**Radio-controlled racing car that hovers and flies: product brief**

**Who and why**
- For children of eight and up who play indoors. They want a car that skims over the floor on its own downwash and can also take off.
- It is a toy quadcopter in the shape of a racing car.

**Goals**
- Hovers for 0.06 h (about 3.6 minutes) at 3.7 V and 16 W.
- Still climbs on a half-used charge: thrust at least 1.25 times its weight. No payload.
- Recharges in under 2 hours without being opened.
- Looks like a racing car: glossy red and black, one silver accent, an open tail with the rear rotors in view.

**Size and mass**
- At most 215 mm long, 160 mm wide and 50 mm high, to fit the shelf box.
- At most 75 g.

**Must work with**
- Our 2.4 GHz hand controller, across a large room.
- Our 5 V USB charging lead, which ends in a 2.0 x 0.6 mm DC plug.

**Knocks**
- Nose into a wall: 30 N. Backing into one: 15 N.
- A finger on a foot, on the tail or on the power switch: 10 N.
- Hard landing: 150 times gravity.

**Environment and standards**
- Dry rooms, hard floors and carpet.
- EN 71-1 and EN IEC 62115. The battery must be reachable only with a tool, and the fixings of its cover must stay in the cover.

**Volume, cost and maker**
- 100,000 a year. A cheap product: cost matters in every choice.
- We are a plastic toy maker. Only one tool in the set may have side slides.
- Assembly is by hand, with screwdrivers and simple presses.

## Design

**Four rotors in a 160 mm car**

Mass, hover time and box width all meet at the propeller, so I start there. At a given thrust, the ideal hovering power goes with one over the diameter. I compare three sizes.

- 55 mm: two 58.5 mm ducts side by side, with 6.5 mm between them and about 10 mm of flank outside each, make a car 144 mm wide.
- 65 mm, with the same margins: each duct grows by 10 mm, which makes 164 mm. That is over the limit.
- 45 mm: power rises by 55/45, or 1.22, and 3.6 minutes shrink to about 3.

I take 55 mm. The axes stand at x = ±32.5 and y = ±45 mm.

Each propeller sits straight on a bought 7 x 20 mm coreless motor. I estimate 25 g of free-air thrust each at 27,000 rpm on a half-charged cell, for 1.3 mN m against the motor's 1.4 peak. On a fresh cell that rises to about 1.5, over the peak even for short bursts, so the firmware's limit of 2.2 A a motor must come down to about 2.0 A before release. Gears would add parts and solve nothing.

**Blades low, motors hanging**

With the propellers on top, a 20 mm motor and its shaft would lift the blades to about 30 mm, level with the duct mouths and open to fingers. I hang the motors shaft down instead. The blades then turn 9.5 mm above the floor, 18.5 mm below the mouths, and the spinners clear the floor by 5 mm. Thrust pushes each can up against a lip in its pod, so the clip underneath takes a real load only in a hard landing.

The price is that the blades run level with the ducts' lower edge, with 1.8 mm of radial room. The duct is therefore mainly an inlet, and the blades are open from below.

Each front pod stands on three struts, 3.2 mm wide, moulded in one with the shell. The blade tips pass 1.4 mm from them. The motor leads lie in a channel under one strut. Five nibs leave a 1.0 mm passage for the 0.7 mm leads, which weave between them and can't sag into the blades.

**The open tail**

Ducts like the front ones would close the tail that the brief wants open. So one black carrier holds both rear motors on two cross bars, screwed to the chassis. It can be fitted with motors and leads on the bench.

The tail rail starts 0.5 mm behind the sweep of the rear blades and ends about 8 mm behind it, which makes it their bumper. A silver arch spans the corners. Bars, rails, arch and the edges of the chassis lie in the rear rotors' air. I allow 14% of the thrust for them, against 4% for the front struts. That is what the look costs.

**Lift and power**

My mass estimate is 59 g. If every moulding comes out at its full volume the sum is nearer 66 g, so I size for 66.

- Thrust: 50 x 0.96 + 50 x 0.86 = 91 g, or 1.38 times 66 g.
- Hover, at about 23,000 rpm: (23/27)² x 91 = 66 g.
- Torque in hover: 0.91 mN m at the front and 0.98 at the rear, against 0.95 rated.
- Shaft power is 2.2 and 2.4 W a motor. At 1.4 and 1.5 A through 0.65 ohm, the copper adds 1.3 and 1.5 W. Four motors take about 14.8 W; brushes, drivers and radio bring it to 16 W.

A 300 mAh cell holds 1.11 Wh. At 16 W that is 0.069 h, so 0.06 h leaves a little in the cell. At full throttle four motors at 2.2 A draw 8.8 A, and the cell and its plug are good for 9 A. The firmware therefore holds each motor to 2.2 A, which suits the cell but not yet the motor's peak torque.

The cell measures 20 x 37 x 6.5 mm and lies at the centre, where its nearest corner is still 5.8 mm outside the rotor discs. It blocks no air and keeps the balance. Its bay is 8.2 mm deep and includes a foam pad that gives when the cell swells.

**Thin walls, straight tools**

At this volume every plastic piece is injection moulded. PP is light and bends in a crash where a stiffer plastic would crack. Walls are 0.8 mm. At 1.2 mm the 35 g of body mouldings would gain about 17 g, and the toy would weigh 83 g.

The shell gets the one tool with slides, and only for the flank vents. Its bumper slots and pod windows form where the two halves shut on each other. It fills through a sprue under the canopy, which is drilled out. Three 0.7 mm ribs run back from the bumper's posts and carry a nose impact to the ducts.

The other pieces are shaped to leave a straight tool:

- Two black skids line the flanks. They are the feet, and they also show as headlamps and behind the vents.
- The canopy covers the board; the fairing covers switch and jack.
- The arch is ABS, because it is sprayed and paint holds poorly on PP. The switch slider is ABS too.
- Each propeller is gated on its axis, so that both blades fill alike. The two hands need two tools; a pip under each blade of one hand tells them apart.

The control board is four-layer FR4, 0.8 mm thick, and the cell's foam pad is die-cut. Board and body pieces are held by 1.4 mm tapping screws in cored 1.1 mm holes, 25 in all. Motors, cell, switch, plugs and jack are bought.

**Charging and the off state**

The jack stands on the board and ends flush in the fairing, so the cell charges in place. The charger gives 250 mA: 300/250 = 1.2 h, plus the taper at the end. The slide switch feeds only the 3 V regulator, because a switch for 9 A would be too big. With it off, resistors pull the motor drivers' gates low.

**Building it and getting back in**

1. The front motors go up into the shell and their caps clip on. The rear pair goes into the carrier.
2. Board and carrier are screwed to the chassis, and the chassis into the shell from below.
3. The motor plugs go in, then the slider, the arch and the skids. Two 8 mm screws pass through skid and shell into the arch.
4. Canopy and fairing go on as one unit, then the cell and its door.
5. Propellers and spinners are pressed on last.

To change a motor, take off canopy, propeller and cap, and push the can out with a pin through the top of its pod. The door's screws have a thin waist and stay in the door.

**Against the brief**

- Size: met, at 193 x 144 x 41 mm.
- Mass: met without finger guards, at 59 g estimated and 66 g at the mouldings' full volume. That leaves 75 - 66 = 9 g under the limit for the finger guards, whose weight is still to be worked out.
- Thrust on a half-used charge: to be tested on a stand with finger guards fitted. Without them I calculate 1.38 times the weight, and they may use up what lies above 1.25.
- Hover of 0.06 h at 3.7 V and 16 W: to be tested. Without finger guards the cell's rated capacity is enough, though it gives less than that at 4.3 A, and the rear motors run 3% over their rating all the while; the guards will add to the load on both. Either a motor with a higher rated torque must be chosen, or its maker must agree to this load for 3.6 minutes. Skimming loads them less.
- Charging: 1.2 h plus the taper; to be tested against 2 h.
- Nose, 30 N, and tail, 15 N: to be tested. I expect about 20 MPa in the nose.
- Finger, 10 N: to be tested. The rear foot is the soft spot and should give 3 to 4 mm.
- Hard landing: 150 times gravity is 5 N on a 3.5 g motor and 13.5 N on a 9.2 g cell. I design for 8 and 14 N; to be tested.
- Radio reach: to be tested with the wire aerial under the canopy.
- Charging lead: met; the jack takes the 2.0 x 0.6 mm plug.
- EN 71-1 and EN IEC 62115: missed. The cover needs a tool and keeps its screws, but a child who picks the car up running can reach the blades from below, through the tail and down the front ducts, since 18.5 mm of depth doesn't stop a finger, so thin-barred finger guards must be added under all four rotors and over the front ducts and the tail's openings before release. The model doesn't have these guards yet. Still to be worked out are the gap between their bars, and how the lower ones fit into the 5 mm under the spinners and go on after the propellers; finger contact is then to be tested. Thrust has only 91 - 1.25 x 66 = 8.5 g to spare for their drag and 1.25 times their weight.
- Side slides in one tool only: met, in the shell's.
- Looks: met in colour and layout, with a red shell, black canopy and skids, a silver arch and an open tail. The gloss isn't specified in the model yet; it calls for polished tools. The guards over the tail must leave the rear rotors in view.
- Hard floors and carpet: to be tested; deep carpet may reach the spinners, 5 mm up.
- Assembly by hand: met. Apart from the soldered board, it takes only screws, clips, light presses and a self-adhesive pad.
- Cost: not costed; tools, bought parts and assembly time must be priced before release.

design.py (build123d, millimetres) builds the pieces and their assembly, and ends with product, the parts list, where each made piece names the folder of its shop programs. Its other words: bodies: what moves as one, the first standing still; joins: how the copies of a body hold; joints: a tree, each at 0 in the pose drawn; holds_by: the pair that keeps a setting, or hand, or load; stops: copies that meet at the end of a range; cables: drawn only; order: each copy with the way it comes from, and how far; show: about six seconds of the product at work; yearly: how many are made in a year; spec: the ratings, loads, sizes and flows of such a product; drives: what moves each axis; balances: it walks, flies, swims or balances. Part 1 of 2:

FILE: design.py
import math
from functools import cache

from build123d import *


# ---- Rotors
ROTOR_X, ROTOR_Y = 32.5, 45  # the four axes stand at +-x, +-y; the nose points to -y
PROP_D, PROP_Z = 55, 9.5  # diameter, height of the blades
MOTOR_D, MOTOR_L, MOTOR_Z = 7, 20, 15  # can; height of its front face, which looks down
SHAFT_D, SHAFT_OUT = 1, 5

# ---- All mouldings
WALL = 0.8
DRAFT = 1.5
GAP = 0.2  # between mouldings that nest
SCREW_D, PILOT_D, CLEAR_D, BOSS_D = 1.4, 1.1, 1.6, 3.2  # tapping screws and their cored holes
PEG_D, PEG_PLAY, PEG_OUT = 1.3, 0.1, 1.5  # pegs that locate one piece on the next
MARK_D, MARK_H = 1.2, 0.4  # a pip under each anticlockwise blade, and one beside each motor that takes it
BASE = -4  # every form starts below the floor
TOP = 46  # and every cut from above starts here

# ---- Shell. Its skin is drawn toward a net of points, one row across for each station:
# y, how far the row sweeps back at x = 60, heights at SHELL_X, then (x, z) over the wing and down the flank
SHELL_X = (0, 9, 16.5, 18.5, 20.5, 29, 36, 43)
SHELL_ROWS = [
    (-117.5, 23.5, (-9, -9, -9, -9, -9, -9, -9, -9), (47, -9), (51, -9), (55, -10), (58, -13), (60, -20), (62, -32)),
    (-112, 22.3, (1, 1, 1, 1, 1, 1, 1, 1), (47, 1), (51, 1), (54.5, 0.5), (57, -2), (59, -9), (61.5, -22)),
    (-106.5, 21, (10, 10, 10, 10, 10, 9.5, 9.5, 9.5), (47, 9.5), (51, 9.5), (54.5, 9.5), (57.5, 7), (60, 0), (63, -13)),
    (-102, 19.5, (16.5, 16.5, 16, 15.5, 15, 14, 14.5, 14.5), (47, 15), (51, 15.5), (55, 16), (59, 14), (62.5, 2), (65, -10)),
    (-95, 16, (17.5, 17.5, 17.5, 17, 15, 14.5, 15, 15), (47, 15), (51.5, 15.5), (56.5, 18), (61.5, 16.5), (65, 3), (67, -10)),
    (-85, 11, (19.5, 19.5, 19, 18.5, 15, 14.5, 15.5, 15), (48, 15), (53, 15), (58.5, 20), (64.5, 18.5), (68, 4), (69, -10)),
    (-74, 6, (22, 21.5, 21, 20.5, 15.5, 15, 15.5, 14.5), (49, 14), (56, 14), (61.5, 22), (67.5, 21), (69.5, 5), (70.5, -10)),
    (-60, 2, (24.5, 24, 23.5, 23, 20, 18, 17, 16), (50, 16), (58, 16.5), (64, 25), (70.5, 23.5), (71.3, 7), (72, -10)),
    (-46, 0, (27, 27, 26.5, 26, 26, 25, 24, 23), (50, 23), (59, 24), (66, 28), (71.5, 26), (72.3, 8), (73, -10)),
    (-33, 0, (28.5, 28.5, 28, 28, 28, 27.5, 27.5, 27.5), (50, 27.5), (59, 28), (66.5, 30), (71, 28), (72, 8), (73, -10)),
    (-22, 0, (29, 28.5, 28, 28, 28, 28, 28, 28), (50, 28.5), (58, 29), (65.5, 30), (70, 28), (71, 8), (72, -10)),
    (-14, 0, (28, 27.5, 27.5, 27.5, 27.5, 27.5, 27.5, 27.5), (50, 27.5), (56, 27.5), (61.5, 28), (66, 26.5), (67, 8), (68, -10)),
    (-8, 0, (26, 26, 26, 26, 26, 26, 26, 26), (49, 25.5), (54, 25.5), (59, 25), (63, 23.5), (64.5, 8), (66, -10)),
    (-1, 0, (23, 23, 23, 23, 23, 23.5, 23.5, 23), (49, 22.5), (55, 23), (60.5, 23.5), (64, 22), (65, 8), (66, -10)),
    (7, 0, (22, 22, 22, 22, 22, 22, 22, 22), (49, 22.5), (56, 23.5), (62, 24), (66, 22.5), (66.5, 8), (67.5, -10)),
    (15, 0, (22, 22, 22, 22, 22, 22, 22, 23), (49, 24), (56, 25), (63.5, 26), (67.5, 24.5), (68.3, 8), (69, -10)),
    (22, 0, (22, 22, 22, 22, 22, 22, 22.5, 24.5), (49, 30), (56, 30), (63.5, 30), (68, 28.5), (69, 9), (70, -10)),
    (29, 0, (22, 22, 22, 22, 22, 22, 22.5, 24.5), (49, 31.5), (56, 32.3), (63.5, 32.3), (68.3, 31.3), (69.2, 10), (70, -10)),
    (40, 0, (22, 22, 22, 22, 22, 22, 22.5, 24), (49, 30), (56.3, 31.5), (64.4, 31.7), (68.4, 31.2), (69.4, 10), (70.4, -10)),
    (57, 0, (16, 16, 16, 16, 16, 16, 16, 16), (50, 20.5), (57.5, 27.8), (64.5, 28.3), (68.6, 27.8), (69.7, 6), (70.7, -14)),
    (73.5, 0, (15.5, 15.5, 15.5, 15.5, 15.5, 15.5, 15.5, 15.3), (51.3, 16.6), (57.6, 23.4), (64.4, 25), (69, 24.5), (70.2, 1), (71.2, -20)),
    (79.4, 0, (15.5, 15.5, 15.5, 15.5, 15.5, 15.5, 15.5, 15.3), (51.3, 16.6), (57.6, 23.4), (62.3, 25), (67, 23.4), (68.6, 0), (69.7, -21)),
    (80.2, 0, (9, 9, 9, 9, 9, 9, 9, 9), (50.3, 10), (55.5, 14.5), (59.7, 15.5), (64, 13.5), (66, -8), (67, -29)),
    (80.7, 0, (-3, -3, -3, -3, -3, -3, -3, -3), (50.3, -3), (55.5, -1), (59.7, -1), (64, -3), (66, -22), (67, -42)),
    (81.2, 0, (-17, -17, -17, -17, -17, -17, -17, -17), (50.3, -17), (55.5, -17), (59.7, -17), (64, -19), (66, -37), (67, -56)),
]
NOSE_Z, DUCT_Z, SILL_Z = 1.5, 10, 17  # lower edge at the nose, round ducts and tail, and at the waist
HEM = [(-62, NOSE_Z), (-48, DUCT_Z), (-12, DUCT_Z), (14, SILL_Z), (42, SILL_Z), (60, DUCT_Z), (95, DUCT_Z)]  # (y, z)
THROAT_D, MOUTH_Z, LIP_R, DUCT_WALL = PROP_D + 3.5, 28, 1.2, WALL
# How far the mouth flares at MOUTH_Z, every 15 degrees from outboard round by the rear
FLARE = (2.8, 4.4, 6.6, 7, 4.2, 1.8, 0.8, 0.9, 1.4, 1.8, 1.7, 0.9, 0.4, 0.4, 0.9, 1.8, 2.6, 3, 3, 3.4, 4.4, 5.4, 5, 3.4)
STRUT_W, STRUT_Z, STRUT_FALL = 3.2, 22.5, 10.5  # width; top at the rotor's axis; degrees down toward the duct
STRUT_ROWS = [(4.1, 5.8, 1.7), (6, 3.6, 0.1), (10, STRUT_W, 0), (16, STRUT_W, 0), (23, 3.4, 0), (28.5, 3.8, 0.1), (31, 7.6, 2.2)]  # r, width, rise: it blends into pod and duct
CHANNEL_W, CHANNEL_R, CHANNEL_MOUTH_W = 1.6, (3.9, 31.8), 3.8  # under each strut: width, ends, width at the duct
NIBS, NIB_R, NIB_PITCH, NIB_H = 5, 11, 3.5, 0.6  # they stand from the channel's two walls in turn: each lead weaves between them, which holds it clear of the blades
STRUT_UNDER = [(7.5, 17.3), (27, 12.4), (30, 9.5)]  # (r, z)
FLANGE = 3  # depth of the rim round the tail's openings
# Outlines seen from above are (x, y, corner radius), anticlockwise; a half is the right one, from front to rear
SIDE_OPENING = [(24.2, -1.5, 2), (51, -3, 3), (54.5, 6, 4), (63, 13, 5), (63.7, 22, 6), (61, 27.5, 4), (51, 28, 12), (40, 23, 20), (23.6, 20.7, 2.5)]
TAIL_EDGE = ROTOR_Y + PROP_D / 2 + 0.5  # the tail rail begins behind the blades and is their bumper
TAIL_OPENING = [(33, 25.8, 25), (47, 30.9, 20), (53, 35.5, 8), (62.1, 36.6, 5.5), (63.7, TAIL_EDGE, 3)]  # half
TAIL_Y, TAIL_Z = TAIL_EDGE + 3.1, 12  # middle of the tail rail; chassis and skids pass under its rim at this height
MIDDLE_SLOT = [(1.4, -111, 0.5), (18.5, -108.3, 2), (23.5, -103, 3), (23.4, -99.5, 0.8), (12.5, -102, 30), (1.4, -103, 1)]
OUTER_SLOT = [(26.5, -106, 0.8), (47, -97, 3), (55.6, -84.3, 0.4), (38.5, -92.6, 3), (31.6, -98.7, 3), (26.5, -100.9, 1)]
SLOT_Z = 5.3  # sill of the bumper slots
SLOT_SILL = [(30, -113, 0), (54, -95, 0), (51, -88.8, 0.5), (45.6, -92.8, 4), (34, -98.5, 20), (27, -100.8, 4), (22.5, -100.2, 1), (18.6, -102.6, 4), (0, -105.2, 100)]  # half
NOSE_RIBS = [((0, -112), (0, -54)), ((24.7, -107), (28.3, -74.4))]  # behind the bumper's middle and side posts, back to the ducts
NOSE_RIB_T, NOSE_RIB_UNDER = 0.7, [(-113, NOSE_Z), (-107, NOSE_Z + 0.5), (-80, DUCT_Z + 0.3), (-73, DUCT_Z + 0.6), (-53, 26)]  # lower edge, (y, z)
LOUVRE_X, LOUVRE_Y, LOUVRE_PITCH, LOUVRES = (21.5, 29), -80.5, 2.3, 8  # fine ribs across the hollow on each side of the bonnet
LOUVRE_W, LOUVRE_H, LOUVRE_RAKE = 0.8, 0.3, 1.4
FLANK_VENTS = [[(-64.5, 15.6), (-72.5, 15.2), (-78.5, 12.8), (-84, 9.5), (-77.5, 9.3), (-66.5, 10)],  # (y, z)
               [(-69.5, 8.6), (-77.5, 8.3), (-78.6, 3.3), (-72.5, 3)],
               [(-78.5, 8.3), (-82.8, 8.3), (-83.6, 3.7), (-79.6, 3.4)],
               [(-83.8, 8.3), (-86.6, 8.2), (-87.7, 4.2), (-84.6, 3.8)]]
DECK_Z = 20.4  # the chassis lies against the shell here
SEAT_Z = DECK_Z + WALL  # and the canopy here
WELL = [(13, -17.2, 20), (22.1, -13.5, 5), (22.1, 3, 60), (19, 30, 0.5)]  # the canopy's seat, half
HATCH = [(10, -10.4, 0.8), (11.5, -12.6, 0.8), (17.6, -12.6, 1.5), (17.6, -7.6, 1.5), (13.6, -7.6, 1), (13.6, 31, 2)]  # opening under the canopy, half; the front motors' plugs pass up through its ears
FRONT_MARK = (20, -10.3)  # the pip behind the right duct
SPRUE_AT, SPRUE_HOLE_D = (0, -13.4), 3  # under the canopy, where the sprue is drilled out

# ---- Motor pods
POD_D, POD_FOOT, POD_TOP, REAR_POD_TOP = 10.9, 16.5, 39, 36.4  # across at the foot; heights
SEAT_D, SEAT_L = MOTOR_D - 0.1, 2.5  # press fit of the 7 mm motor can, in two bands of the pod and in the cap; 0.06 of it is left when the motor is hot
SEAT_LIP = 0.7  # bears on the can's rim, and lets the motor's plug through
WINDOW_W, WINDOW_Z, REAR_WINDOW_Z = 2.4, 26.5, 22  # the windows run out at the pod's shoulder, so that they need no slides
GROOVE_W = 2.8  # for air and leads, between the lands of the seat
BARB_W, BARB_OUT, BARB_Z = 2, 0.5, 19
CAP_NOSE_Z, CAP_PART_Z, EYE_W, EYE_T, EYE_BAR = 11.9, 15.3, 4.2, 0.75, 1.1
EYE_Z = BARB_Z + 0.15  # each eye rises this far, so that it always drops over its barb
TAB_R, TAB_W = 7.5, 2.6  # the cap's tabs keep the leads in the struts

# ---- Rear carrier
LOW_BAR_Y, LOW_BAR_H = (41.5, 43.1), 1.5
TOP_BAR_Y, TOP_BAR_Z = (45.3, 48.3), (27, 30.8)
WEB_X, WEB_Z = (22, 20.4), 28.2  # the two webs that stand on the low bar: their outer edge at foot and top, and their top
FOOT_X, FOOT_Y, LEAD_GATE = 10, 53, 7  # half width and rear edge of its foot, half width of the notch for the leads

# ---- Skids: black liners under the flanks, which also show as headlamps and behind the vents
SKID_CHEEK = [(39.6, -95.6, 0.5), (62, -100, 0), (78, -70, 0), (78, -58, 0), (66.5, -58, 2), (58.5, -69, 4), (51.5, -71.5, 3), (49, -83, 3), (38, -88, 1), (36.3, -92.3, 0.5)]
HAUNCH_Z = 15  # the skid's rear shelf, which is screwed to the haunch
SKID_TOP = [(-60, 9.9), (-30, 9.9), (-24, 13), (-5, 13), (14, 18.5), (44, 18.5), (48, HAUNCH_Z), (TAIL_Y + 0.2, HAUNCH_Z)]  # (y, z)
SKID_ARCHES = [[(-100, 2), (-69, 2), (-65, -1)], [(-46, -1), (-40, 4.5), (-28, 7.5), (-10, 8.5), (14, 14.5), (24, 14.5), (34, 11), (44, 7.5), (56, 6), (64, -1)]]  # (y, z)
LAMP_Z, LAMP_X = 11.3, 55  # lower edge and outer end of the headlamp
BRACE_T = 1.1  # the plate under the tail rail
LEG_Y, LEG_X = 66, (62, 64)  # a rib and the brace make a channel of the rear foot: where the rib stands, and their inner edge at the top and on the floor
HAUNCH_SHELF = [(63, 48.6, 1), (80, 48.6, 0), (80, TAIL_Y, 0), (57, TAIL_Y, 0), (58, 69, 6), (62, 58, 20)]  # ties the foot to the brace, clear of the blades
SKID_SHELF = [(62.2, -50, 6), (64.5, -57, 1), (80, -57, 0), (80, -32, 0), (64.5, -32, 1), (62.2, -39, 6)]  # stiffens the front runner

# ---- Canopy and fairing, as the shell: y, sweep at x = 20, then (x, z) from the crown down
CABIN_ROWS = [
    (-17.6, 4, (0, 14), (6, 14), (12, 14), (17, 13.5), (20, 11), (21.5, 3)),
    (-17, 4, (0, 21), (6, 21), (12, 21), (17, 20.5), (20, 18), (21.5, 8)),
    (-16.3, 4, (0, 27.8), (6, 27.8), (12, 27.6), (17.5, 27.3), (21.2, 25), (21.8, 12)),
    (-9, 2.5, (0, 30), (6, 30), (12, 29.5), (18, 28.7), (21.5, 26), (22.2, 12)),
    (0, 1, (0, 35), (6, 34.8), (12, 33.8), (17.5, 31.8), (20.8, 27), (22.2, 12)),
    (10, 0, (0, 37), (5.5, 36.8), (11, 36), (16, 34.3), (19.3, 27.5), (21.8, 12)),
    (20, 0, (0, 37.5), (5, 37.3), (10, 36.8), (14, 35.5), (17.5, 28), (20.8, 12)),
    (30, 0, (0, 37.3), (4.5, 37.2), (9, 37), (13.2, 36.4), (15.7, 28), (19, 12)),
    (38.5, 0, (0, 37), (4, 37), (8.5, 37), (12.3, 36.8), (14.2, 28), (17, 12)),
    (39.6, 0, (0, 31), (4, 31), (7.5, 31), (11, 30), (13, 22), (15.5, 7)),
    (40.2, 0, (0, 23), (4, 23), (7.5, 23), (10.5, 22), (13, 14), (15.5, 0)),
    (40.8, 0, (0, 14), (4, 14), (7.5, 14), (10.5, 13), (13, 6), (15.5, -7)),
]
SEAM_Z = 31.6  # the fairing lies on the canopy here
SEAM = [(0, 3.3, 1), (5.4, 11, 0.8), (13, 13.6, 6), (16, 18, 3), (26, 23, 0), (26, 90, 0)]  # half
SPINE_ROWS = [(0, 2, 32.5, 29.6), (6, 4.8, 37.2, 29.6), (14, 7.5, 39, 29.6), (24, 8.8, 40.8, 29.6), (38, 8.2, 41.2, 29.6),  # y, half width, top, foot
              (58, 6.8, 37, 25.5), (73, 5.4, 34, 22.5), (80.5, 4.6, 32.6, 21.5), (81.5, 3, 26, 21.5)]
SHOULDER, SHOULDER_H = [(9.6, 13.6, 0.5), (6.8, 42, 0.5)], 0.4  # the step on each side of the ridge, half
CREST_W, CREST_Y, CREST_H = 0.6, (-14, -2), 0.2  # the bead down the middle of the canopy
RECESS_W, RECESS_Y, RECESS_Z = 5.4, (12, 31.3), 37.4
VENT_ROWS = [(10, -5.2), (10.4, -7.8), (10.8, -10.4)]  # innermost hole of each row
BREATHER, BREATHER_D = (0.8, 1.8), 0.8  # two small holes ahead of the fairing's point let the barometer breathe
VENT_COUNT, VENT_PITCH, VENT_RAKE, VENT_W, VENT_L = 4, 1.7, 0.25, 0.9, 1

# ---- Arch. It lies on a plane that falls toward the tail: (x, y, width, height) along its right half
ARCH_Y, ARCH_Z, ARCH_FALL = 35, 32.1, 10  # where it leaves the haunches, and degrees down from there
ARCH_POST_D, ARCH_POST_Z = 4, 16
ARCH_ROWS = [(0, 77.3, 9.5, 3.6), (6.3, 77.3, 9, 3.6), (12.6, 76.3, 2.1, 3.4), (26.8, 81, 2.1, 3.4), (40.3, 78.3, 2.1, 3.4), (49.3, 68.5, 2.1, 3.4), (55.8, 50.5, 2.4, 3.4), (60.7, 37.8, 2.8, 3.1), (63.8, 32.7, 2, 1.1)]
ARCH_HOLLOW = [(1.6, 74.2, 0.5), (5.5, 74.8, 0.5), (5.5, 79.8, 0.5), (1.6, 80.4, 0.5)]  # cores its middle, beside the post
ARCH_POSTS = [(0, TAIL_Y), (43.5, TAIL_Y), (-43.5, TAIL_Y)]
ARCH_PEG, ARCH_PEG_D = (62, 35), 1.6  # locates each end in its haunch
ARCH_STAY = [(53.9, 56, 2.2, 1.3), (62.6, 73.5, 3, 1)]

CELL_W, CELL_L, CELL_T, CELL_Y = 20, 37, 6.5, 2
PAD_W, PAD_L, PAD_T, PAD_R, PAD_SQUEEZE = 16, 26, 2, 2, 0.3  # the pad gives another 0.65 as the cell swells by a tenth
BAY_X, BAY_Y = CELL_W / 2 + 0.6, (CELL_Y - CELL_L / 2 - 0.5, CELL_Y + CELL_L / 2 + 0.5)  # half width, ends
BAY_Z = DECK_Z - WALL - CELL_T - PAD_T + PAD_SQUEEZE  # lower edge
CELL_LEAD_X, CELL_LEAD_Z, RIM_H = 3.6, 13.2, 2  # where the cell's leads leave the bay; height of the door's rim
RIB_T, RIB_X, RIB_Z = 0.9, 9.2, 13.7  # two ribs run back from the bay and carry the rear motors: thickness, place, lowest edge
KEEL_X, KEEL_H, KEEL_Y = 3.4, 3.6, (41.5, 54, TAIL_EDGE - 0.6)  # the tail is a channel that falls to the rail: its ribs, their depth, and where it starts, bends and lands
PLATE = [(3, -27.5, 2.5), (4.5, -18, 1), (11.6, -18, 1.5), (11.6, -7.4, 0.5), (19, -7.4, 2), (18.5, 0.2, 2), (11.6, 2, 2), (11.6, 12, 2), (18.5, 14.5, 2), (18.5, 20, 2),
         (12.4, 24, 2), (12.4, 33, 8), (10, 42, 8), (10, 53.5, 2), (4, 53.5, 1), (4, TAIL_Y + 2.2, 2)]  # half
ROOF_WINDOWS, ROOF_WINDOW_W, ROOF_WINDOW_L = [(4.2, -12.5), (4.2, 2.5), (4.2, 11)], 6, 6  # lighten the bay's roof and air the cell
DOOR_SLOT_W, DOOR_SLOT_L, DOOR_SLOT_PITCH, DOOR_SLOTS = 2.6, 15, 6, 5  # the cell cools through these
DOOR_NECK = [(6, BAY_Y[1] + WALL + GAP, 1), (5, 29, 3), (2.8, 35.4, 1.5)]  # the door's tail covers the cell's leads and plug, half
CHASSIS_SCREWS = [(0, -24.6, DECK_Z), (0, TAIL_Y, TAIL_Z)]  # x, y and the foot of the shell's boss
CHASSIS_PEGS = [(16.3, -1.6), (-16.3, -1.6)]
CANOPY_SCREWS = [(16.3, -5), (15.8, 17), (-16.3, -5), (-15.8, 17)]
FAIRING_SCREWS = [(9, 24), (-9, 24)]
CARRIER_SCREWS, CARRIER_PEGS = [(6.5, 50.8), (-6.5, 50.8)], [(8, 44.2), (-8, 44.2)]
DOOR_SCREWS, DOOR_BOSS_D, DOOR_T = [(0, BAY_Y[0] - 2.2), (0, BAY_Y[1] + 2.2)], 3.6, 1.1
CAPTIVE_L, WAIST_D, WAIST_L, CAPTIVE_POINT = 8, 1, 4.2, 0.5  # the door's screws are threaded through it once, and then hang in it by their waists
SKID_SCREWS = [(55.5, -75.5, 11), (58.8, -9.5, 13), (65.6, 53.6, HAUNCH_Z), (65.5, 71, HAUNCH_Z)]  # x, y and the foot of the shell's boss
TAIL_SEAT_Z = 14.2  # under the tail rail at each post of the arch

# ---- Board and what stands on it
BOARD_Z, BOARD_T = 24.2, 0.8
BOARD_TOP = BOARD_Z + BOARD_T
BOARD = [(13, -8, 1.5), (13, 30, 1.5), (11, 37, 1.5)]  # half
BOARD_SCREWS, BOARD_HOLE_D = [(0, -5.4), (-10.4, 31), (10.4, 31)], 1.7
BOARD_PEGS, BOARD_RESTS = [(7.5, -5.8), (-7.5, -5.8)], [(4.5, 17.5), (-4.5, 17.5)]  # the rests bear the push on jack and switch
SWITCH_Y, SWITCH_HOLE_D = 27, 0.9
SLIDE_SWITCH_L = 8.5  # body length along the travel
SLIDE_SWITCH_W = 3.7  # body width
SLIDE_SWITCH_H = 3.5  # body height, along the lever
SLIDE_SWITCH_TURN = 0  # 0: lever up from the board, 90: lever level with the board
SLIDE_SWITCH_MID = 1.75  # height of the body's middle above the board
SLIDE_SWITCH_LEVER = 3  # how far the lever stands out
SLIDE_SWITCH_LEVER_X = 2  # lever size along the travel
SLIDE_SWITCH_LEVER_Y = 1.5  # lever size across
SLIDE_SWITCH_TRAVEL = 2  # travel from one position to the next
SLIDE_SWITCH_WAYS = 2  # positions
SLIDE_SWITCH_PINS = [[-2.5, 0], [0, 0], [2.5, 0]]  # pins' places on the board, x and y
SLIDE_SWITCH_PEGS = []  # x of the frame's solder legs, if it has them
SLIDE_SWITCH_PIN = 0.6  # pin width
KNOB_D, KNOB_TOP, KNOB_OVERRUN = 3, 39.7, 0.8  # it stays under the fairing's crest, which takes a landing upside down
JACK_AT, JACK, JACK_PITCH, JACK_HOLE_D = (0, 15.2), (4, 4, 11), 2.8, 0.8  # takes the 2.0 x 0.6 DC plug of the USB charging lead
CHARGE_PLUG_D, JACK_NOSE_D = 2, 3  # the jack's nose stands flush in the fairing's recess
LAMP_AT = (-10.8, -5.8)  # the status lamp shines through the canopy's vents, and the charge lamp through those opposite
MOTOR_SOCKETS = [(-9.8, 9), (9.8, 9), (6.6, 34), (-6.6, 34)]
MOTOR_PITCH, MOTOR_HOLE_D, MOTOR_SOCKET, MOTOR_PINS_Y = 1.25, 0.5, (4.25, 3.2, 4.2), -0.45  # PicoBlade 53047; its pins lie off the body's middle
CELL_SOCKET_AT, CELL_PITCH, CELL_HOLE_D, CELL_SOCKET = (0, 33), 2, 1.1, (6, 4.5, 5)
PLUG_OUT, CELL_PLUG_OUT = 1.4, 1.8  # how far a plug stands out of its socket
AERIAL_AT, AERIAL_HOLE_D = (-11.3, 27.5), 0.7

# ---- Propellers: r, chord and pitch angle of each section
# All sections lie on one radial line, so that a spinning blade pulls straight on its root; the root lies flat enough to clear the spinner
BLADE_ROWS = [(0.8, 2.6, 14), (4, 3.4, 24), (9, 6.5, 22), (15, 7.4, 16), (21, 6.9, 13), (26, 5.4, 11), (PROP_D / 2 - 0.1, 2.4, 10.5)]
BLADE_EDGE, BLADE_T, CAMBER = 0.6, 0.9, 0.03
HUB_D, HUB_TOP, HUB_FOOT, HUB_BORE = 3.2, 14, 8.6, SHAFT_D - 0.04  # the usual push fit on a 1 mm motor shaft: the PP relaxes, and still grips several times the motor's torque
SPINNER_D, SPINNER_Z = 4, 5
SPIGOT_D, SPIGOT_L, SPINNER_BORE = 2.4, 2.2, 2.31  # the spinner is pressed on the hub
RING_H, RING_AT = 0.05, 1.4  # over a ring on the spigot, this far below the hub's foot
BLADE_MARK = (5, 8.7)  # radius and tip of the pip
BLADE_ANGLES = (40, 140, -8, 8)

# ---- Leads
LEAD_D, CELL_LEAD_D, AERIAL_D = 0.7, 1.6, 0.5  # AWG 26 in thin FEP, AWG 22 in silicone


# ---------------------------------------------------------------- shapes that the pieces share
def slope(degrees):
    return math.tan(math.radians(degrees))


def both(shape):
    """A shape and its mirror image across the centre line."""
    return [shape, shape.mirror(Plane.YZ)]


def whole(half):
    """A closed outline from its right half, which runs from front to rear."""
    return half + [(-x, y, r) for x, y, r in half[::-1] if x]


def outline(corners, z=0, grow=0):
    """An anticlockwise polygon with round corners, moved outward by grow."""
    points, ends, edges = [Vector(x, y, z) for x, y, _ in corners], [], []
    for k, (_, _, r) in enumerate(corners):
        a, b = (points[k] - points[k - 1]).normalized(), (points[(k + 1) % len(points)] - points[k]).normalized()
        turn = math.atan2(a.cross(b).Z, a.dot(b))
        out = Vector((a + b).Y, -(a + b).X, 0).normalized()
        corner = points[k] + out * (grow / math.cos(turn / 2))
        radius = max(r + grow * math.copysign(1, turn), 0.2) if r else 0
        reach = radius * math.tan(abs(turn) / 2)
        ends.append((corner - a * reach, corner + b * reach, a))
    for k, (start, end, way) in enumerate(ends):
        edges.append(Edge.make_line(ends[k - 1][1], start))
        if corners[k][2]:
            edges.append(Edge.make_tangent_arc(start, way, end))
    return Wire(edges)


def prism(corners, z0, z1, draft=DRAFT, grow=0):
    """The outline at z0, drawn to z1; it narrows that way by the draft, and widens if the draft is negative."""
    return Solid.make_loft([outline(corners, z0, grow), outline(corners, z1, grow - abs(z1 - z0) * slope(draft))], ruled=True)


def oblong(x0, x1, y0, y1, r=0):
    return [(x0, y0, r), (x1, y0, r), (x1, y1, r), (x0, y1, r)]


def post(at, d, z0, z1, draft=1):
    """A round post or pin, d across at z0, that narrows toward z1 by the draft."""
    way = math.copysign(1, z1 - z0)
    return Solid.make_cone(d / 2, d / 2 - abs(z1 - z0) * slope(draft), abs(z1 - z0), Plane((*at, z0), z_dir=(0, 0, way)))


def pin(at, d, z0, z1):
    return Solid.make_cylinder(d / 2, z1 - z0, Plane((*at, z0)))


def slab(z0, z1, reach=150):
    return Solid.make_box(2 * reach, 2 * reach, z1 - z0, Plane((-reach, -reach, z0)))


def turned(profile):
    """A profile of (r, z) revolved about z."""
    return Solid.revolve(Face(Wire.make_polygon([(r, 0, z) for r, z in profile])), 360, Axis.Z).rotate(Axis.Z, 33)


def along_x(profile, x0, x1):
    return Solid.extrude(Face(Wire.make_polygon([(x0, y, z) for y, z in profile])), (x1 - x0, 0, 0))


def along_y(profile, y0, y1):
    return Solid.extrude(Face(Wire.make_polygon([(x, y0, z) for x, z in profile])), (0, y1 - y0, 0))


def below(line, reach=90):
    """All that lies under a line of (y, z), right across."""
    return along_x([(line[0][0], BASE - 2), *line, (line[-1][0], BASE - 2)], -reach, reach)


def fin(start, end, thickness, z0, z1=TOP):
    """A rib between two points of the plan, this thick at z0, that thickens toward z1."""
    run = Vector(end) - Vector(start)
    return prism(oblong(0, run.length, -thickness / 2, thickness / 2), z0, z1, -0.6).rotate(Axis.Z, math.degrees(math.atan2(run.Y, run.X))).translate(start)


def peg(at, z):
    """A locating peg that stands on z, with a pointed lead-in."""
    r = PEG_D / 2
    return Pos(*at, z) * turned([(0, -0.3), (r, -0.3), (r, PEG_OUT - 0.6), (r - 0.3, PEG_OUT), (0, PEG_OUT)])


def thrice(shape, start=0):
    return [shape.rotate(Axis.Z, start + 120 * k) for k in range(3)]


def blend(points, t):
    """The point at t on the cubic B-spline that is drawn toward these points."""
    last = len(points) - 3
    k = min(int(t), last - 1)
    knot = lambda i: min(max(k + i, 0), last)
    p = list(points[k:k + 4])
    for r in (1, 2, 3):
        for j in range(3, r - 1, -1):
            share = (t - knot(j - 3)) / (knot(j + 1 - r) - knot(j - 3))
            p[j] = tuple(u + share * (v - u) for u, v in zip(p[j - 1], p[j]))
    return p[3]


def sculpt(net, inset=0, floor=BASE):
    """The solid between the floor and a smooth skin over the net (its right half, row by row), inset by a wall."""
    fine = lambda line: [blend(line, i / 4) for i in range(4 * len(line) - 11)]
    run = lambda line, i: line[min(i + 1, len(line) - 1)] - line[max(i - 1, 0)]
    rows = [fine([(-x, y, z) for x, y, z in row[:0:-1]] + row) for row in net]
    grid = [[Vector(p) for p in fine(column)] for column in zip(*rows)]
    grid = [[p - run([c[j] for c in grid], i).cross(run(line, j)).normalized() * inset for j, p in enumerate(line)] for i, line in enumerate(grid)]
    skin = Face.make_surface_from_array_of_points(grid, tol=0.04, min_deg=3, max_deg=3)
    return min(slab(floor, 2 * TOP).split(skin, Keep.ALL), key=lambda solid: solid.volume)


@cache
def body(inset=0):
    return sculpt([[(x, y + sweep * (x / 60) ** 2, z) for x, z in (*zip(SHELL_X, top), *flank)] for y, sweep, top, *flank in SHELL_ROWS], inset)


def duct(grow=0, foot=DUCT_Z - 2):
    """The air's way through the right front duct: round at the throat, squarer at the mouth."""
    rings = []
    for k in range(6):
        z = foot + k * (MOUTH_Z + 4 - foot) / 5
        rise = (z - DUCT_Z) / (MOUTH_Z - DUCT_Z)
        radii = [THROAT_D / 2 + (z - DUCT_Z) * slope(DRAFT) + flare * max(rise, 0) ** 2 + grow * math.hypot(1, 2 * flare * rise / (MOUTH_Z - DUCT_Z)) for flare in FLARE]
        points = [Vector(ROTOR_X, -ROTOR_Y, z) + Vector(r, 0, 0).rotate(Axis.Z, 15 * i) for i, r in enumerate(radii)]
        rings.append(Wire([Edge.make_spline(points[19:] + points[:19], periodic=True, parameters=list(range(len(points) + 1)))]))
    return Solid.make_loft(rings)


def strut_section(r, width, rise):
    """A round-topped section across the strut that lies along x."""
    half, deep = width / 2, 12
    top = STRUT_Z - r * slope(STRUT_FALL) + rise - half
    arc = [Vector(r, half * math.cos(math.radians(a)), top + half * math.sin(math.radians(a))) for a in (2, 90, 178)]
    feet = [Vector(r, side * (half + deep * slope(2)), top - deep) for side in (-1, 1)]
    return Wire([Edge.make_three_point_arc(*arc), *Wire.make_polygon([arc[2], *feet, arc[0]], close=False).edges()])


def strut():
    return Solid.make_loft([strut_section(*blend(STRUT_ROWS, k / 4)) for k in range(4 * len(STRUT_ROWS) - 11)])


def strut_channel():
    nibs = [(NIB_R + k * NIB_PITCH, CHANNEL_W - NIB_H, (-1) ** k * NIB_H / 2) for k in range(NIBS)]  # r, width, offset
    between = [(NIB_R + (k - 0.5) * NIB_PITCH, CHANNEL_W, 0) for k in range(NIBS + 1)]
    rows = sorted([(CHANNEL_R[0], CHANNEL_W, 0), *nibs, *between, (CHANNEL_R[1], CHANNEL_MOUTH_W, 0)])
    return Solid.make_loft([strut_section(r, width, (width - STRUT_W) / 2).translate((0, offset, 0)) for r, width, offset in rows], ruled=True)


def pod_form(top, window_z, shoulder, window_r):
    """A motor pod from outside: three windows that reach in to window_r, and under each a barb for the cap."""
    foot = POD_FOOT - 1
    with BuildPart() as pod:
        add(post((0, 0), POD_D, foot, top).rotate(Axis.Z, 33))
        fillet(pod.edges().sort_by(Axis.Z)[-1], shoulder)
        add(thrice(prism(oblong(MOTOR_D / 2 + 1, POD_D / 2 + BARB_OUT, -BARB_W / 2, BARB_W / 2), BARB_Z, foot, -1), 60))
        add(thrice(prism(oblong(window_r, POD_D, -WINDOW_W / 2, WINDOW_W / 2), window_z, top + 1, -0.7), 60), mode=Mode.SUBTRACT)
        add(post((0, 0), 3, MOTOR_Z + MOTOR_L - 1, top + 1, -3), mode=Mode.SUBTRACT)  # a pin through here pushes a worn motor out
    return pod.part


def pod_room(groove_top, window_z):
    """The motor's seat: three lands grip the can under the lip and again on a pad under each window. Between them lie three grooves for air and leads."""
    r, seat = SEAT_D / 2, MOTOR_Z + MOTOR_L
    with BuildPart() as grooves:
        add(thrice(prism(oblong(1, r + 2, -GROOVE_W / 2, GROOVE_W / 2), POD_FOOT - 1, groove_top + 3, 1)))
        add(turned([(0, POD_FOOT - 2), (r + 1.15, POD_FOOT - 2), (r + 0.85, groove_top), (r - 1.4, groove_top + 1.8), (0, groove_top + 1.8)]), mode=Mode.INTERSECT)
    with BuildPart() as pads:
        add(thrice(prism(oblong(r - 0.5, r + 1, 0.25 - WINDOW_W / 2, WINDOW_W / 2 - 0.25), POD_FOOT, seat - 1, -0.6), 60))
        add(turned([(0, POD_FOOT - 1), (r + 0.7, POD_FOOT - 1), (r + 0.7, window_z - SEAT_L - 2), (r, window_z - SEAT_L), (r, seat), (0, seat)]), mode=Mode.SUBTRACT)
    with BuildPart() as room:
        add(turned([(0, POD_FOOT - 1.5), (r + 0.6, POD_FOOT - 1.5), (r + 0.5, POD_FOOT), (r + 0.38, POD_FOOT + 0.5), (r + 0.22, seat - SEAT_L - 1), (r, seat - SEAT_L),
                    (r, seat), (r - SEAT_LIP, seat), (r - SEAT_LIP - 0.05, groove_top + 2), (0, groove_top + 2)]))
        add(pads.part, mode=Mode.SUBTRACT)
        add(grooves.part)
    return room.part


def pod_parting(*outward):
    """What lies under a pod: it gives the foot its chamfer and the barbs their ramps."""
    ramp = [(0, BASE + 1), (0, POD_FOOT), (POD_D / 2 - 0.4, POD_FOOT), (POD_D / 2 + BARB_OUT + 0.25, BARB_Z - 0.5)]
    return turned([*ramp, *outward, (outward[-1][0] + 0.5, BASE + 1)])


def pilot(at, z0, z1):
    """The cored hole of a tapping screw, which enters at z0 through a chamfer."""
    r, way = PILOT_D / 2, math.copysign(1, z1 - z0)
    return Pos(*at) * turned([(0, z0 - 0.2 * way), (r + 0.45, z0 - 0.2 * way), (r, z0 + 0.25 * way), (r, z1), (0, z1)])


def moulding(form, room):
    """Each moulding is its form, as the upper half of the tool gives it, less the room that the lower half takes."""
    with BuildPart() as piece:
        add(form)
        add(room, mode=Mode.SUBTRACT)
    return piece.part


# ---------------------------------------------------------------- shell
FRONT_POD = Pos(ROTOR_X, -ROTOR_Y)


def flank_vents(reach=80):
    """The right flank's vents, as the pins of a slide that draws along x."""
    return [along_x(vent, 57.4 if vent[0][1] > DUCT_Z else 55, reach) for vent in FLANK_VENTS]


def openings(grow=0):
    """The three openings over the rear rotors."""
    return [*both(prism(SIDE_OPENING, SILL_Z + 1, TOP, -DRAFT, grow)), prism(whole(TAIL_OPENING), DUCT_Z + 1, TOP, -DRAFT, grow)]


@cache
def shell_form():
    with BuildPart() as hub:
        add(pod_form(POD_TOP, WINDOW_Z, 2, MOTOR_D / 2 - 0.3))
        add(thrice(strut()))
    with BuildPart() as louvres:
        (x0, x1), rows = LOUVRE_X, [LOUVRE_Y - k * LOUVRE_PITCH for k in range(LOUVRES)]
        add([prism([(x0, y - LOUVRE_W, 0), (x1, y + LOUVRE_RAKE - LOUVRE_W, 0), (x1, y + LOUVRE_RAKE, 0), (x0, y, 0)], DUCT_Z, DECK_Z, 0.6, 0.05) for y in rows])
        add(Pos(0, 0, LOUVRE_H) * body(), mode=Mode.INTERSECT)
    with BuildPart() as form:
        add(body())
        add(both(duct()), mode=Mode.SUBTRACT)
        fillet([e for e in form.edges() if e.length > math.pi * THROAT_D and e.bounding_box().min.Z > DUCT_Z], LIP_R)
        add(both(FRONT_POD * hub.part))
        add(both(louvres.part))
        add([post(at, ARCH_POST_D + 0.2, ARCH_POST_Z, TAIL_SEAT_Z, -1) for at in ARCH_POSTS])
        add(openings(), mode=Mode.SUBTRACT)
        add(prism(whole(WELL), SEAT_Z, TOP, -DRAFT), mode=Mode.SUBTRACT)
        add(prism(whole(HATCH), SILL_Z + 0.5, TOP, -DRAFT), mode=Mode.SUBTRACT)
        add([slot for corners in (MIDDLE_SLOT, OUTER_SLOT) for slot in both(prism(corners, SLOT_Z, DECK_Z, -1))], mode=Mode.SUBTRACT)
        add([post(at, ARCH_POST_D + 0.1, ARCH_POST_Z, ARCH_Z, -1) for at in ARCH_POSTS], mode=Mode.SUBTRACT)
    return form.part


@cache
def shell_room():
    with BuildPart() as rims:  # they follow the skin, FLANGE below it
        add(openings(WALL))
        add(Pos(0, 0, -FLANGE) * body(), mode=Mode.SUBTRACT)
    with BuildPart() as hub:
        add(pod_parting(*STRUT_UNDER))
        add(pod_room(MOTOR_Z + MOTOR_L + 1.1, WINDOW_Z))
        add(thrice(strut_channel()))
    with BuildPart() as ribs:
        add([fin(*NOSE_RIBS[0], NOSE_RIB_T, DUCT_Z - 9), *both(fin(*NOSE_RIBS[1], NOSE_RIB_T, DUCT_Z - 9))])
        add(below(NOSE_RIB_UNDER), mode=Mode.SUBTRACT)
    bosses = [(x * side, y, z) for x, y, z in SKID_SCREWS for side in (1, -1)] + CHASSIS_SCREWS
    with BuildPart() as room:
        add(body(WALL))
        add(both(duct(DUCT_WALL, DUCT_Z)), mode=Mode.SUBTRACT)
        add(rims.part, mode=Mode.SUBTRACT)
        add(prism(whole(WELL), DECK_Z, TOP, -DRAFT, WALL), mode=Mode.SUBTRACT)
        add(prism(whole(SLOT_SILL), SLOT_Z - WALL, DECK_Z, -1), mode=Mode.SUBTRACT)
        add([post((x, y), BOSS_D, z, TOP, -0.7) for x, y, z in bosses], mode=Mode.SUBTRACT)
        add([post(at, BOSS_D + 0.4, TAIL_SEAT_Z, TOP, -1) for at in ARCH_POSTS[1:]], mode=Mode.SUBTRACT)
        add([web for x, y, z in SKID_SCREWS[2:] for web in both(fin((x + 1, y), (x + 6, y), WALL, z + 0.3))], mode=Mode.SUBTRACT)  # tie the haunch's bosses to the flank
        add([ribs.part, post(FRONT_MARK, MARK_D, DECK_Z - MARK_H, SEAT_Z, -3)], mode=Mode.SUBTRACT)
        add(slab(BASE, NOSE_Z))
        add(along_x([(HEM[0][0] - 3, 0), *HEM, (HEM[-1][0], 0)], -90, 90))
        add(both(FRONT_POD * hub.part))
        add([pilot((x, y), z, z + 4.2) for x, y, z in bosses])
        add([pin(at, CLEAR_D, DUCT_Z - 1, ARCH_POST_Z + 1) for at in ARCH_POSTS[1:]] + [pin(at, CLEAR_D, SILL_Z - 1, SEAT_Z + 1) for at in CANOPY_SCREWS])
        add([pin(at, PEG_D + PEG_PLAY, SILL_Z - 1, SEAT_Z + 1) for at in CHASSIS_PEGS])
        add(both(pin(ARCH_PEG, ARCH_PEG_D + 0.2, DECK_Z, ARCH_Z + 1)))
    return room.part


def make_shell():
    with BuildPart() as shell:
        add(moulding(shell_form(), shell_room()))
        add([hole for vent in flank_vents() for hole in both(vent)], mode=Mode.SUBTRACT)
        add(pin(SPRUE_AT, SPRUE_HOLE_D, DECK_Z - 1, SEAT_Z + 1), mode=Mode.SUBTRACT)
    return shell.part


# ---------------------------------------------------------------- skids
@cache
def skid_form():
    (x, y, z), ear = SKID_SCREWS[0], ARCH_POSTS[1]
    with BuildPart() as form:
        add(prism(SKID_CHEEK, BASE - 1, SEAM_Z, 1, 0.3))
        add(along_x([(SKID_TOP[0][0], BASE - 1), *SKID_TOP, (SKID_TOP[-1][0] + 0.2, BASE - 1)], 53, 77))
        add(prism(oblong(ear[0], 74, TAIL_Y - BRACE_T / 2, TAIL_Y + BRACE_T / 2), HAUNCH_Z - 1, SEAM_Z, 0.6))
        add(prism(oblong(ear[0], 74, TAIL_Y - BRACE_T / 2, TAIL_Y + BRACE_T / 2), HAUNCH_Z - 1, BASE - 1, -0.55))
        add(body(WALL + GAP), mode=Mode.INTERSECT)
        add(post((x, y), BOSS_D + 0.3, z, TOP, -1), mode=Mode.SUBTRACT)  # cup for the shell's boss
        add(post(ear, BOSS_D + 0.6, TAIL_SEAT_Z, TOP, -1), mode=Mode.SUBTRACT)
        add(post(ear, BOSS_D + 0.5, TAIL_SEAT_Z, BASE + 2, -0.5))
    return form.part


@cache
def skid_room():
    (x, y, z), (waist_x, waist_y, waist_z), ear = *SKID_SCREWS[:2], ARCH_POSTS[1]
    inboard = along_y([(30, BASE + 1), (LEG_X[1] + 0.5, BASE + 1), (LEG_X[0], TAIL_Z), (30, TAIL_Z)], LEG_Y - 3, TAIL_Y + 8)
    with BuildPart() as room:
        add(body(2 * WALL + GAP))
        add(prism(HAUNCH_SHELF, HAUNCH_Z - WALL, HAUNCH_Z + 2, -1), mode=Mode.SUBTRACT)
        add(fin((LEG_X[0] - 0.5, LEG_Y), (80, LEG_Y), WALL, -0.5, HAUNCH_Z + 1), mode=Mode.SUBTRACT)
        add(post((x, y), BOSS_D + 0.3 + 2 * WALL, z - WALL, TOP, -1), mode=Mode.SUBTRACT)
        add(prism(SKID_SHELF, SKID_TOP[0][1] - WALL, DUCT_Z + 1, -1), mode=Mode.SUBTRACT)
        add(prism([(waist_x - 2.3, waist_y - 2.5, 2), (80, waist_y - 11, 0), (80, waist_y + 3.5, 0), (waist_x - 2.3, waist_y + 2.5, 2)], waist_z - WALL, waist_z + 1, -1), mode=Mode.SUBTRACT)  # ear for the waist's screw
        add(prism(oblong(ear[0] - 4, 74, TAIL_Y - BRACE_T / 2 + 0.1, TAIL_Y + 6), BASE - 1, TOP, -0.6), mode=Mode.SUBTRACT)
        add(pin(ear, BOSS_D + 1.6, BASE - 1, TOP), mode=Mode.SUBTRACT)
        add([slab(BASE, 0), inboard])
        add([along_x([(arch[0][0], BASE + 1), *arch, (arch[-1][0], BASE + 1)], 30, 90) for arch in SKID_ARCHES])
        add(prism(oblong(30, LAMP_X, -105, -85), BASE + 1, LAMP_Z, 2))
        add([pin((x, y), CLEAR_D, 0, z + 0.5) for x, y, z in (*SKID_SCREWS, (*ear, TAIL_SEAT_Z))])
    return room.part


def make_right_skid():
    return moulding(skid_form(), skid_room())


def make_left_skid():
    with BuildPart() as skid:
        add(make_right_skid())
        mirror(about=Plane.YZ, mode=Mode.REPLACE)
    return skid.part


# ---------------------------------------------------------------- canopy and fairing
@cache
def cabin(inset=0):
    return sculpt([[(x, y + sweep * (x / 20) ** 2, z) for x, z in points] for y, sweep, *points in CABIN_ROWS], inset, DECK_Z - 1)


def spine(inset=0):
    """The fairing's ridge, from its point on the roof to its tail over the arch."""
    sections = []
    first, last = (1.1, 5.3) if inset else (0, len(SPINE_ROWS) - 3)
    for k in range(19):
        y, half, top, foot = blend(SPINE_ROWS, first + (last - first) * k / 18)
        half, high, foot = half - inset, top - foot, foot - inset
        side = [(half, 0), (0.84 * half, 0.55 * high), (0.5 * half, 0.88 * high)]
        arc = Edge.make_spline([(x, y, foot + z) for x, z in (*side, (0, high), *[(-x, z) for x, z in side[::-1]])], parameters=[0, 1.5, 2.6, 3.6, 4.6, 5.7, 7.2])
        sections.append(Wire([arc, Edge.make_line(arc @ 1, arc @ 0)]))
    return Solid.make_loft(sections)


def raised(corners, height):
    """A field of the cabin's roof that stands this much proud."""
    with BuildPart() as field:
        add(prism(corners, BOARD_TOP, RECESS_Z + 2, 0.6, 0.05))
        add(Pos(0, 0, height) * cabin(), mode=Mode.INTERSECT)
    return field.part


def slot_outline(w, y0, y1):
    return oblong(-w / 2, w / 2, y0, y1, w / 2 - 0.1)


@cache
def canopy_form():
    vents = [(x + k * VENT_PITCH, y + k * VENT_RAKE) for x, y in VENT_ROWS for k in range(VENT_COUNT)]
    with BuildPart() as form:
        add(cabin())
        add(raised(oblong(-CREST_W / 2, CREST_W / 2, *CREST_Y), CREST_H))
        add(prism(whole(SEAM), SEAM_Z, TOP, -DRAFT, GAP), mode=Mode.SUBTRACT)
        add([hole for x, y in vents for hole in both(prism(oblong(x - VENT_W / 2, x + VENT_W / 2, y - VENT_L / 2, y + VENT_L / 2), BOARD_TOP + 2, SEAM_Z + 3, -0.5))], mode=Mode.SUBTRACT)
        add(both(post(BREATHER, BREATHER_D, SEAM_Z, SEAM_Z + 5, -0.5)), mode=Mode.SUBTRACT)
    return form.part


@cache
def canopy_room():
    x, y = FAIRING_SCREWS[0]
    with BuildPart() as room:  # ears and bosses
        add(cabin(WALL))
        add(both(prism([(x - 2.2, y - 2.2, 2), (22, y - 2.8, 0), (22, y + 5, 0), (x - 2.2, y + 2.2, 2)], SEAM_Z - WALL, TOP, -1)), mode=Mode.SUBTRACT)
        add([post(at, BOSS_D - 0.2, SEAT_Z - 1, TOP, -0.7) for at in CANOPY_SCREWS], mode=Mode.SUBTRACT)
        add([web for x, y in CANOPY_SCREWS[:2] for web in both(prism(oblong(x, 26, y - 0.45, y + 0.45), SEAT_Z + 0.5, TOP, -0.6))], mode=Mode.SUBTRACT)
        add(slab(DECK_Z - 2, SEAT_Z))
        add([pilot(at, SEAT_Z, SEAT_Z + 5.2) for at in CANOPY_SCREWS] + [pin(at, CLEAR_D, SEAT_Z, SEAM_Z + 1) for at in FAIRING_SCREWS])
    return room.part


def make_canopy():
    return moulding(canopy_form(), canopy_room())


@cache
def fairing_form():
    with BuildPart() as form:
        add(cabin())
        add(raised(whole(SHOULDER), SHOULDER_H))
        add(spine())
        add(prism(whole(SEAM), SEAM_Z - 8, TOP, DRAFT, 7 * slope(DRAFT)), mode=Mode.INTERSECT)
        add(prism(slot_outline(RECESS_W, *RECESS_Y), RECESS_Z, TOP, -6), mode=Mode.SUBTRACT)
    return form.part


def fairing_tail(y):
    """The fairing's lower edge where it lies over the arch."""
    return arch_foot(y) + ARCH_ROWS[0][3] + GAP


@cache
def fairing_room():
    reach = (SLIDE_SWITCH_TRAVEL + KNOB_D) / 2 + KNOB_OVERRUN
    with BuildPart() as room:
        add(cabin(WALL))
        add(spine(WALL))
        add(prism(slot_outline(RECESS_W, *RECESS_Y), RECESS_Z - WALL, TOP, -6, WALL), mode=Mode.SUBTRACT)
        add([post(at, BOSS_D, SEAM_Z - 0.5, TOP, -1) for at in FAIRING_SCREWS], mode=Mode.SUBTRACT)
        add(below([(-5, SEAM_Z), (FOOT_Y, SEAM_Z), (TAIL_Y - 6, fairing_tail(TAIL_Y - 6)), (95, fairing_tail(95))]))
        add([pilot(at, SEAM_Z, SEAM_Z + 3.6) for at in FAIRING_SCREWS])
        add(prism(slot_outline(KNOB_D + 0.6, SWITCH_Y - reach, SWITCH_Y + reach), RECESS_Z + 0.5, SEAM_Z - 1, -1))
        add(post(JACK_AT, JACK_NOSE_D + 0.3, RECESS_Z + 0.5, SEAM_Z - 1, -1))
    return room.part


def make_fairing():
    return moulding(fairing_form(), fairing_room())


# ---------------------------------------------------------------- arch
def arch_foot(y):
    return ARCH_Z - (y - ARCH_Y) * slope(ARCH_FALL)

def arch_section(row, way):
    """A section with a rounded crown, across a bar that runs this way."""
    (x, y, width, high), across = row, Vector(-way[1], way[0], 0).normalized()
    at = lambda u, z: Vector(x, y, arch_foot(y + across.Y * u) + z) + across * u
    half = width / 2
    crown = [at(half - 0.15, high - 0.7), at(half - 0.2, high - 0.1), at(half - 0.6, high + 0.05), at(0.6 - half, high + 0.05), at(0.2 - half, high - 0.1), at(0.15 - half, high - 0.7)]
    return Wire([Edge.make_bspline(crown, [0, 0, 0, 1, 2, 3, 4, 4, 4], 2), *Wire.make_polygon([crown[-1], at(-half, -0.5), at(half, -0.5), crown[0]], close=False).edges()])


@cache
def arch_form():
    rows = [(-x, y, w, high) for x, y, w, high in ARCH_ROWS[:0:-1]] + ARCH_ROWS
    last, sections, foot = len(rows) - 3, [], arch_foot(TAIL_Y)
    for k in range(3 * last + 1):
        row, before, after = (blend(rows, min(max(k / 3 + step, 0), last)) for step in (0, -0.01, 0.01))
        sections.append(arch_section(row, (after[0] - before[0], after[1] - before[1])))
    stay_way = [b - a for a, b in zip(*ARCH_STAY)]
    with BuildPart() as form:
        add(Solid.make_loft(sections))
        add(both(Solid.make_loft([arch_section(row, stay_way) for row in ARCH_STAY], ruled=True)))
        add([post(at, ARCH_POST_D + 0.5, foot - 0.6, foot + 1.8, 4) for at in ARCH_POSTS[1:]])
        add([pin(at, ARCH_POST_D + 0.2, ARCH_POST_Z - 1, foot - 0.1) for at in ARCH_POSTS] + both(pin(ARCH_PEG, ARCH_PEG_D + 0.2, ARCH_Z - 3, ARCH_Z - 0.1)))
    return form.part


@cache
def arch_room():
    foot = arch_foot(TAIL_Y)
    with BuildPart() as room:
        add(below([(y, arch_foot(y)) for y in (10, 110)]))
        add(both(prism(ARCH_HOLLOW, foot - 2, foot + 1.5, 2)))
        add([post(at, ARCH_POST_D + 0.05, foot + 2, ARCH_POST_Z, 1) for at in ARCH_POSTS] + both(post(ARCH_PEG, ARCH_PEG_D + 0.03, ARCH_Z + 0.5, ARCH_Z - 2.2, 2)), mode=Mode.SUBTRACT)
        add([pilot(at, ARCH_POST_Z, ARCH_POST_Z + 5.5) for at in ARCH_POSTS])  # the middle one only cores its post
    return room.part


def make_arch():
    return moulding(arch_form(), arch_room())


# ---------------------------------------------------------------- rear motor carrier and motor caps
REAR_POD = Pos(ROTOR_X, ROTOR_Y) * Rot(0, 0, 180)


@cache
def carrier_form():
    reach, floor, lip = ROTOR_X - POD_D / 2 + 2.4, TOP_BAR_Z[0] + WALL, MOTOR_Z + MOTOR_L
    with BuildPart() as pod:
        add(pod_form(REAR_POD_TOP, REAR_WINDOW_Z, 0.5, 2))
        add(post((0, 0), SEAT_D - 2 * SEAT_LIP + 0.1, lip + WALL, TOP, -8), mode=Mode.SUBTRACT)
        add(thrice(prism(oblong(2, POD_D, -0.85, 0.85), lip - 0.2, TOP, -3)), mode=Mode.SUBTRACT)  # the leads leave between the claws
    with BuildPart() as webs:
        add(prism(oblong(-reach, reach, LOW_BAR_Y[1] - WALL - 0.2, LOW_BAR_Y[1] - 0.2), WEB_Z, DECK_Z, -0.6))
        add(both(along_y([(FOOT_X - 3, DECK_Z), (WEB_X[0], DECK_Z), (WEB_X[1], WEB_Z), (FOOT_X, WEB_Z)], LOW_BAR_Y[0], TOP_BAR_Y[0])), mode=Mode.INTERSECT)
    with BuildPart() as form:
        add(prism(oblong(-reach, reach, *LOW_BAR_Y), DECK_Z + LOW_BAR_H, POD_FOOT - 0.5, -1))
        add(webs.part)
        add(prism(oblong(-reach, reach, *TOP_BAR_Y), TOP_BAR_Z[1], POD_FOOT - 0.5, -0.6))
        add(prism(oblong(-FOOT_X, FOOT_X, LOW_BAR_Y[1] - 0.5, FOOT_Y, 1), DECK_Z + WALL, POD_FOOT, -1))
        add(prism(oblong(-reach + 3.4, reach - 3.4, TOP_BAR_Y[0] + WALL, TOP_BAR_Y[1] - WALL), floor, TOP_BAR_Z[1] + 1, -1), mode=Mode.SUBTRACT)  # trough for the leads
        add(prism(oblong(-LEAD_GATE, LEAD_GATE, TOP_BAR_Y[0] - 1, TOP_BAR_Y[0] + 1.2), floor, TOP_BAR_Z[1] + 1, -3), mode=Mode.SUBTRACT)
        add(both(REAR_POD * pod.part))
    return form.part


@cache
def carrier_room():
    end = ROTOR_X - POD_D / 2 - 0.15
    with BuildPart() as pod:
        add(pod_parting((7.5, POD_FOOT + 0.8)))
        add(pod_room(MOTOR_Z + MOTOR_L - 1, REAR_WINDOW_Z))
    with BuildPart() as room:
        add(slab(BASE, POD_FOOT - 0.3))
        add(prism(oblong(-end, end, LOW_BAR_Y[0] - 2, FOOT_Y + 2), POD_FOOT - 1, DECK_Z, 2))
        add(both(prism(oblong(FOOT_X + 0.5, end - 0.25, TOP_BAR_Y[0] - 1, TOP_BAR_Y[1] + 1.5), DECK_Z - 1, TOP_BAR_Z[0], 2)))
        add(prism(oblong(-FOOT_X + 0.5, FOOT_X - 0.5, TOP_BAR_Y[0] + WALL, TOP_BAR_Y[1] - WALL), DECK_Z - 1, TOP_BAR_Z[0], 0.6))  # hollows the pedestal
        add(both(REAR_POD * pod.part))
        add([pin(at, CLEAR_D, DECK_Z - 1, DECK_Z + 2) for at in CARRIER_SCREWS] + [pin(at, PEG_D + PEG_PLAY, DECK_Z - 1, DECK_Z + 2) for at in CARRIER_PEGS])
        add(post((3 - end, sum(LOW_BAR_Y) / 2), MARK_D, DECK_Z - MARK_H, DECK_Z + 1, -3), mode=Mode.SUBTRACT)
    return room.part


def make_rear_carrier():
    return moulding(carrier_form(), carrier_room())


@cache
def cap_form():
    r, rim, inner = MOTOR_D / 2, POD_FOOT - GAP, POD_D / 2 + 0.05
    with BuildPart() as form:
        add(turned([(0, CAP_NOSE_Z - 1), (inner, CAP_NOSE_Z - 1), (inner - 0.3, rim), (r + 0.3, rim), (SEAT_D / 2, rim - 0.3), (SEAT_D / 2, MOTOR_Z), (0, MOTOR_Z)]))
        add(thrice(prism(oblong(r + 1, TAB_R, -TAB_W / 2, TAB_W / 2, 0.5), rim, CAP_PART_Z - 1, -2)))
        add(thrice(prism(oblong(r + 0.8, inner + 0.3, -EYE_W / 2 + 0.1, EYE_W / 2 - 0.1), rim - 0.3, CAP_PART_Z - 1, -1), 60))
        add(thrice(prism(oblong(inner + 0.1, inner + 0.1 + EYE_T, -EYE_W / 2, EYE_W / 2), EYE_Z + EYE_BAR, CAP_PART_Z - 1, -0.6), 60))
    return form.part


@cache
def cap_room():
    r, bore = MOTOR_D / 2, HUB_D / 2 + 0.6
    with BuildPart() as room:
        add(turned([(0, DUCT_Z), (0, MOTOR_Z + 1), (bore, MOTOR_Z + 1), (bore + 0.2, CAP_NOSE_Z), (r - 0.2, CAP_NOSE_Z), (r, MOTOR_Z - 1.3), (r + 1, MOTOR_Z - 0.8), (r + 1.3, CAP_PART_Z), (12, CAP_PART_Z), (12, DUCT_Z)]))
        add(thrice(prism(oblong(POD_D / 2 - 0.15, POD_D / 2 + 2, -BARB_W / 2 - 0.15, BARB_W / 2 + 0.15), EYE_Z, CAP_PART_Z - 1, -1), 60))  # the eyes
    return room.part


def make_motor_cap():
    return moulding(cap_form(), cap_room())


# ---------------------------------------------------------------- chassis and door
def deck(drop=0):
    """The top of the chassis' plate as (y, z), or a line so far below it."""
    return [(y, z - drop) for y, z in ((-45, DECK_Z), (KEEL_Y[1], DECK_Z), (KEEL_Y[2], TAIL_Z), (100, TAIL_Z))]


@cache
def chassis_form():
    with BuildPart() as form:
        add(prism(whole(PLATE), DECK_Z + 1, BAY_Z - 3, -1))
        add(below(deck()), mode=Mode.INTERSECT)
        add([post(at, d, BOARD_Z, DECK_Z - 0.2, -1) for places, d in ((BOARD_SCREWS, BOSS_D), (BOARD_PEGS, 2.1), (BOARD_RESTS, 1.4)) for at in places])
        add([peg(at, BOARD_Z) for at in BOARD_PEGS] + [peg(at, DECK_Z) for at in CHASSIS_PEGS + CARRIER_PEGS])
        add([pilot(at, BOARD_Z, DECK_Z) for at in BOARD_SCREWS] + [pilot(at, DECK_Z, DECK_Z - 3.8) for at in CARRIER_SCREWS], mode=Mode.SUBTRACT)
    return form.part


def ribs_over(lines, under):
    """Pairs of ribs under the plate, along these lines of the plan, with this lower edge of (y, z)."""
    with BuildPart() as part:
        add([rib for line in lines for rib in both(fin(*line, RIB_T, BAY_Z - 1, DECK_Z))])
        add(below(under), mode=Mode.SUBTRACT)
    return part.part
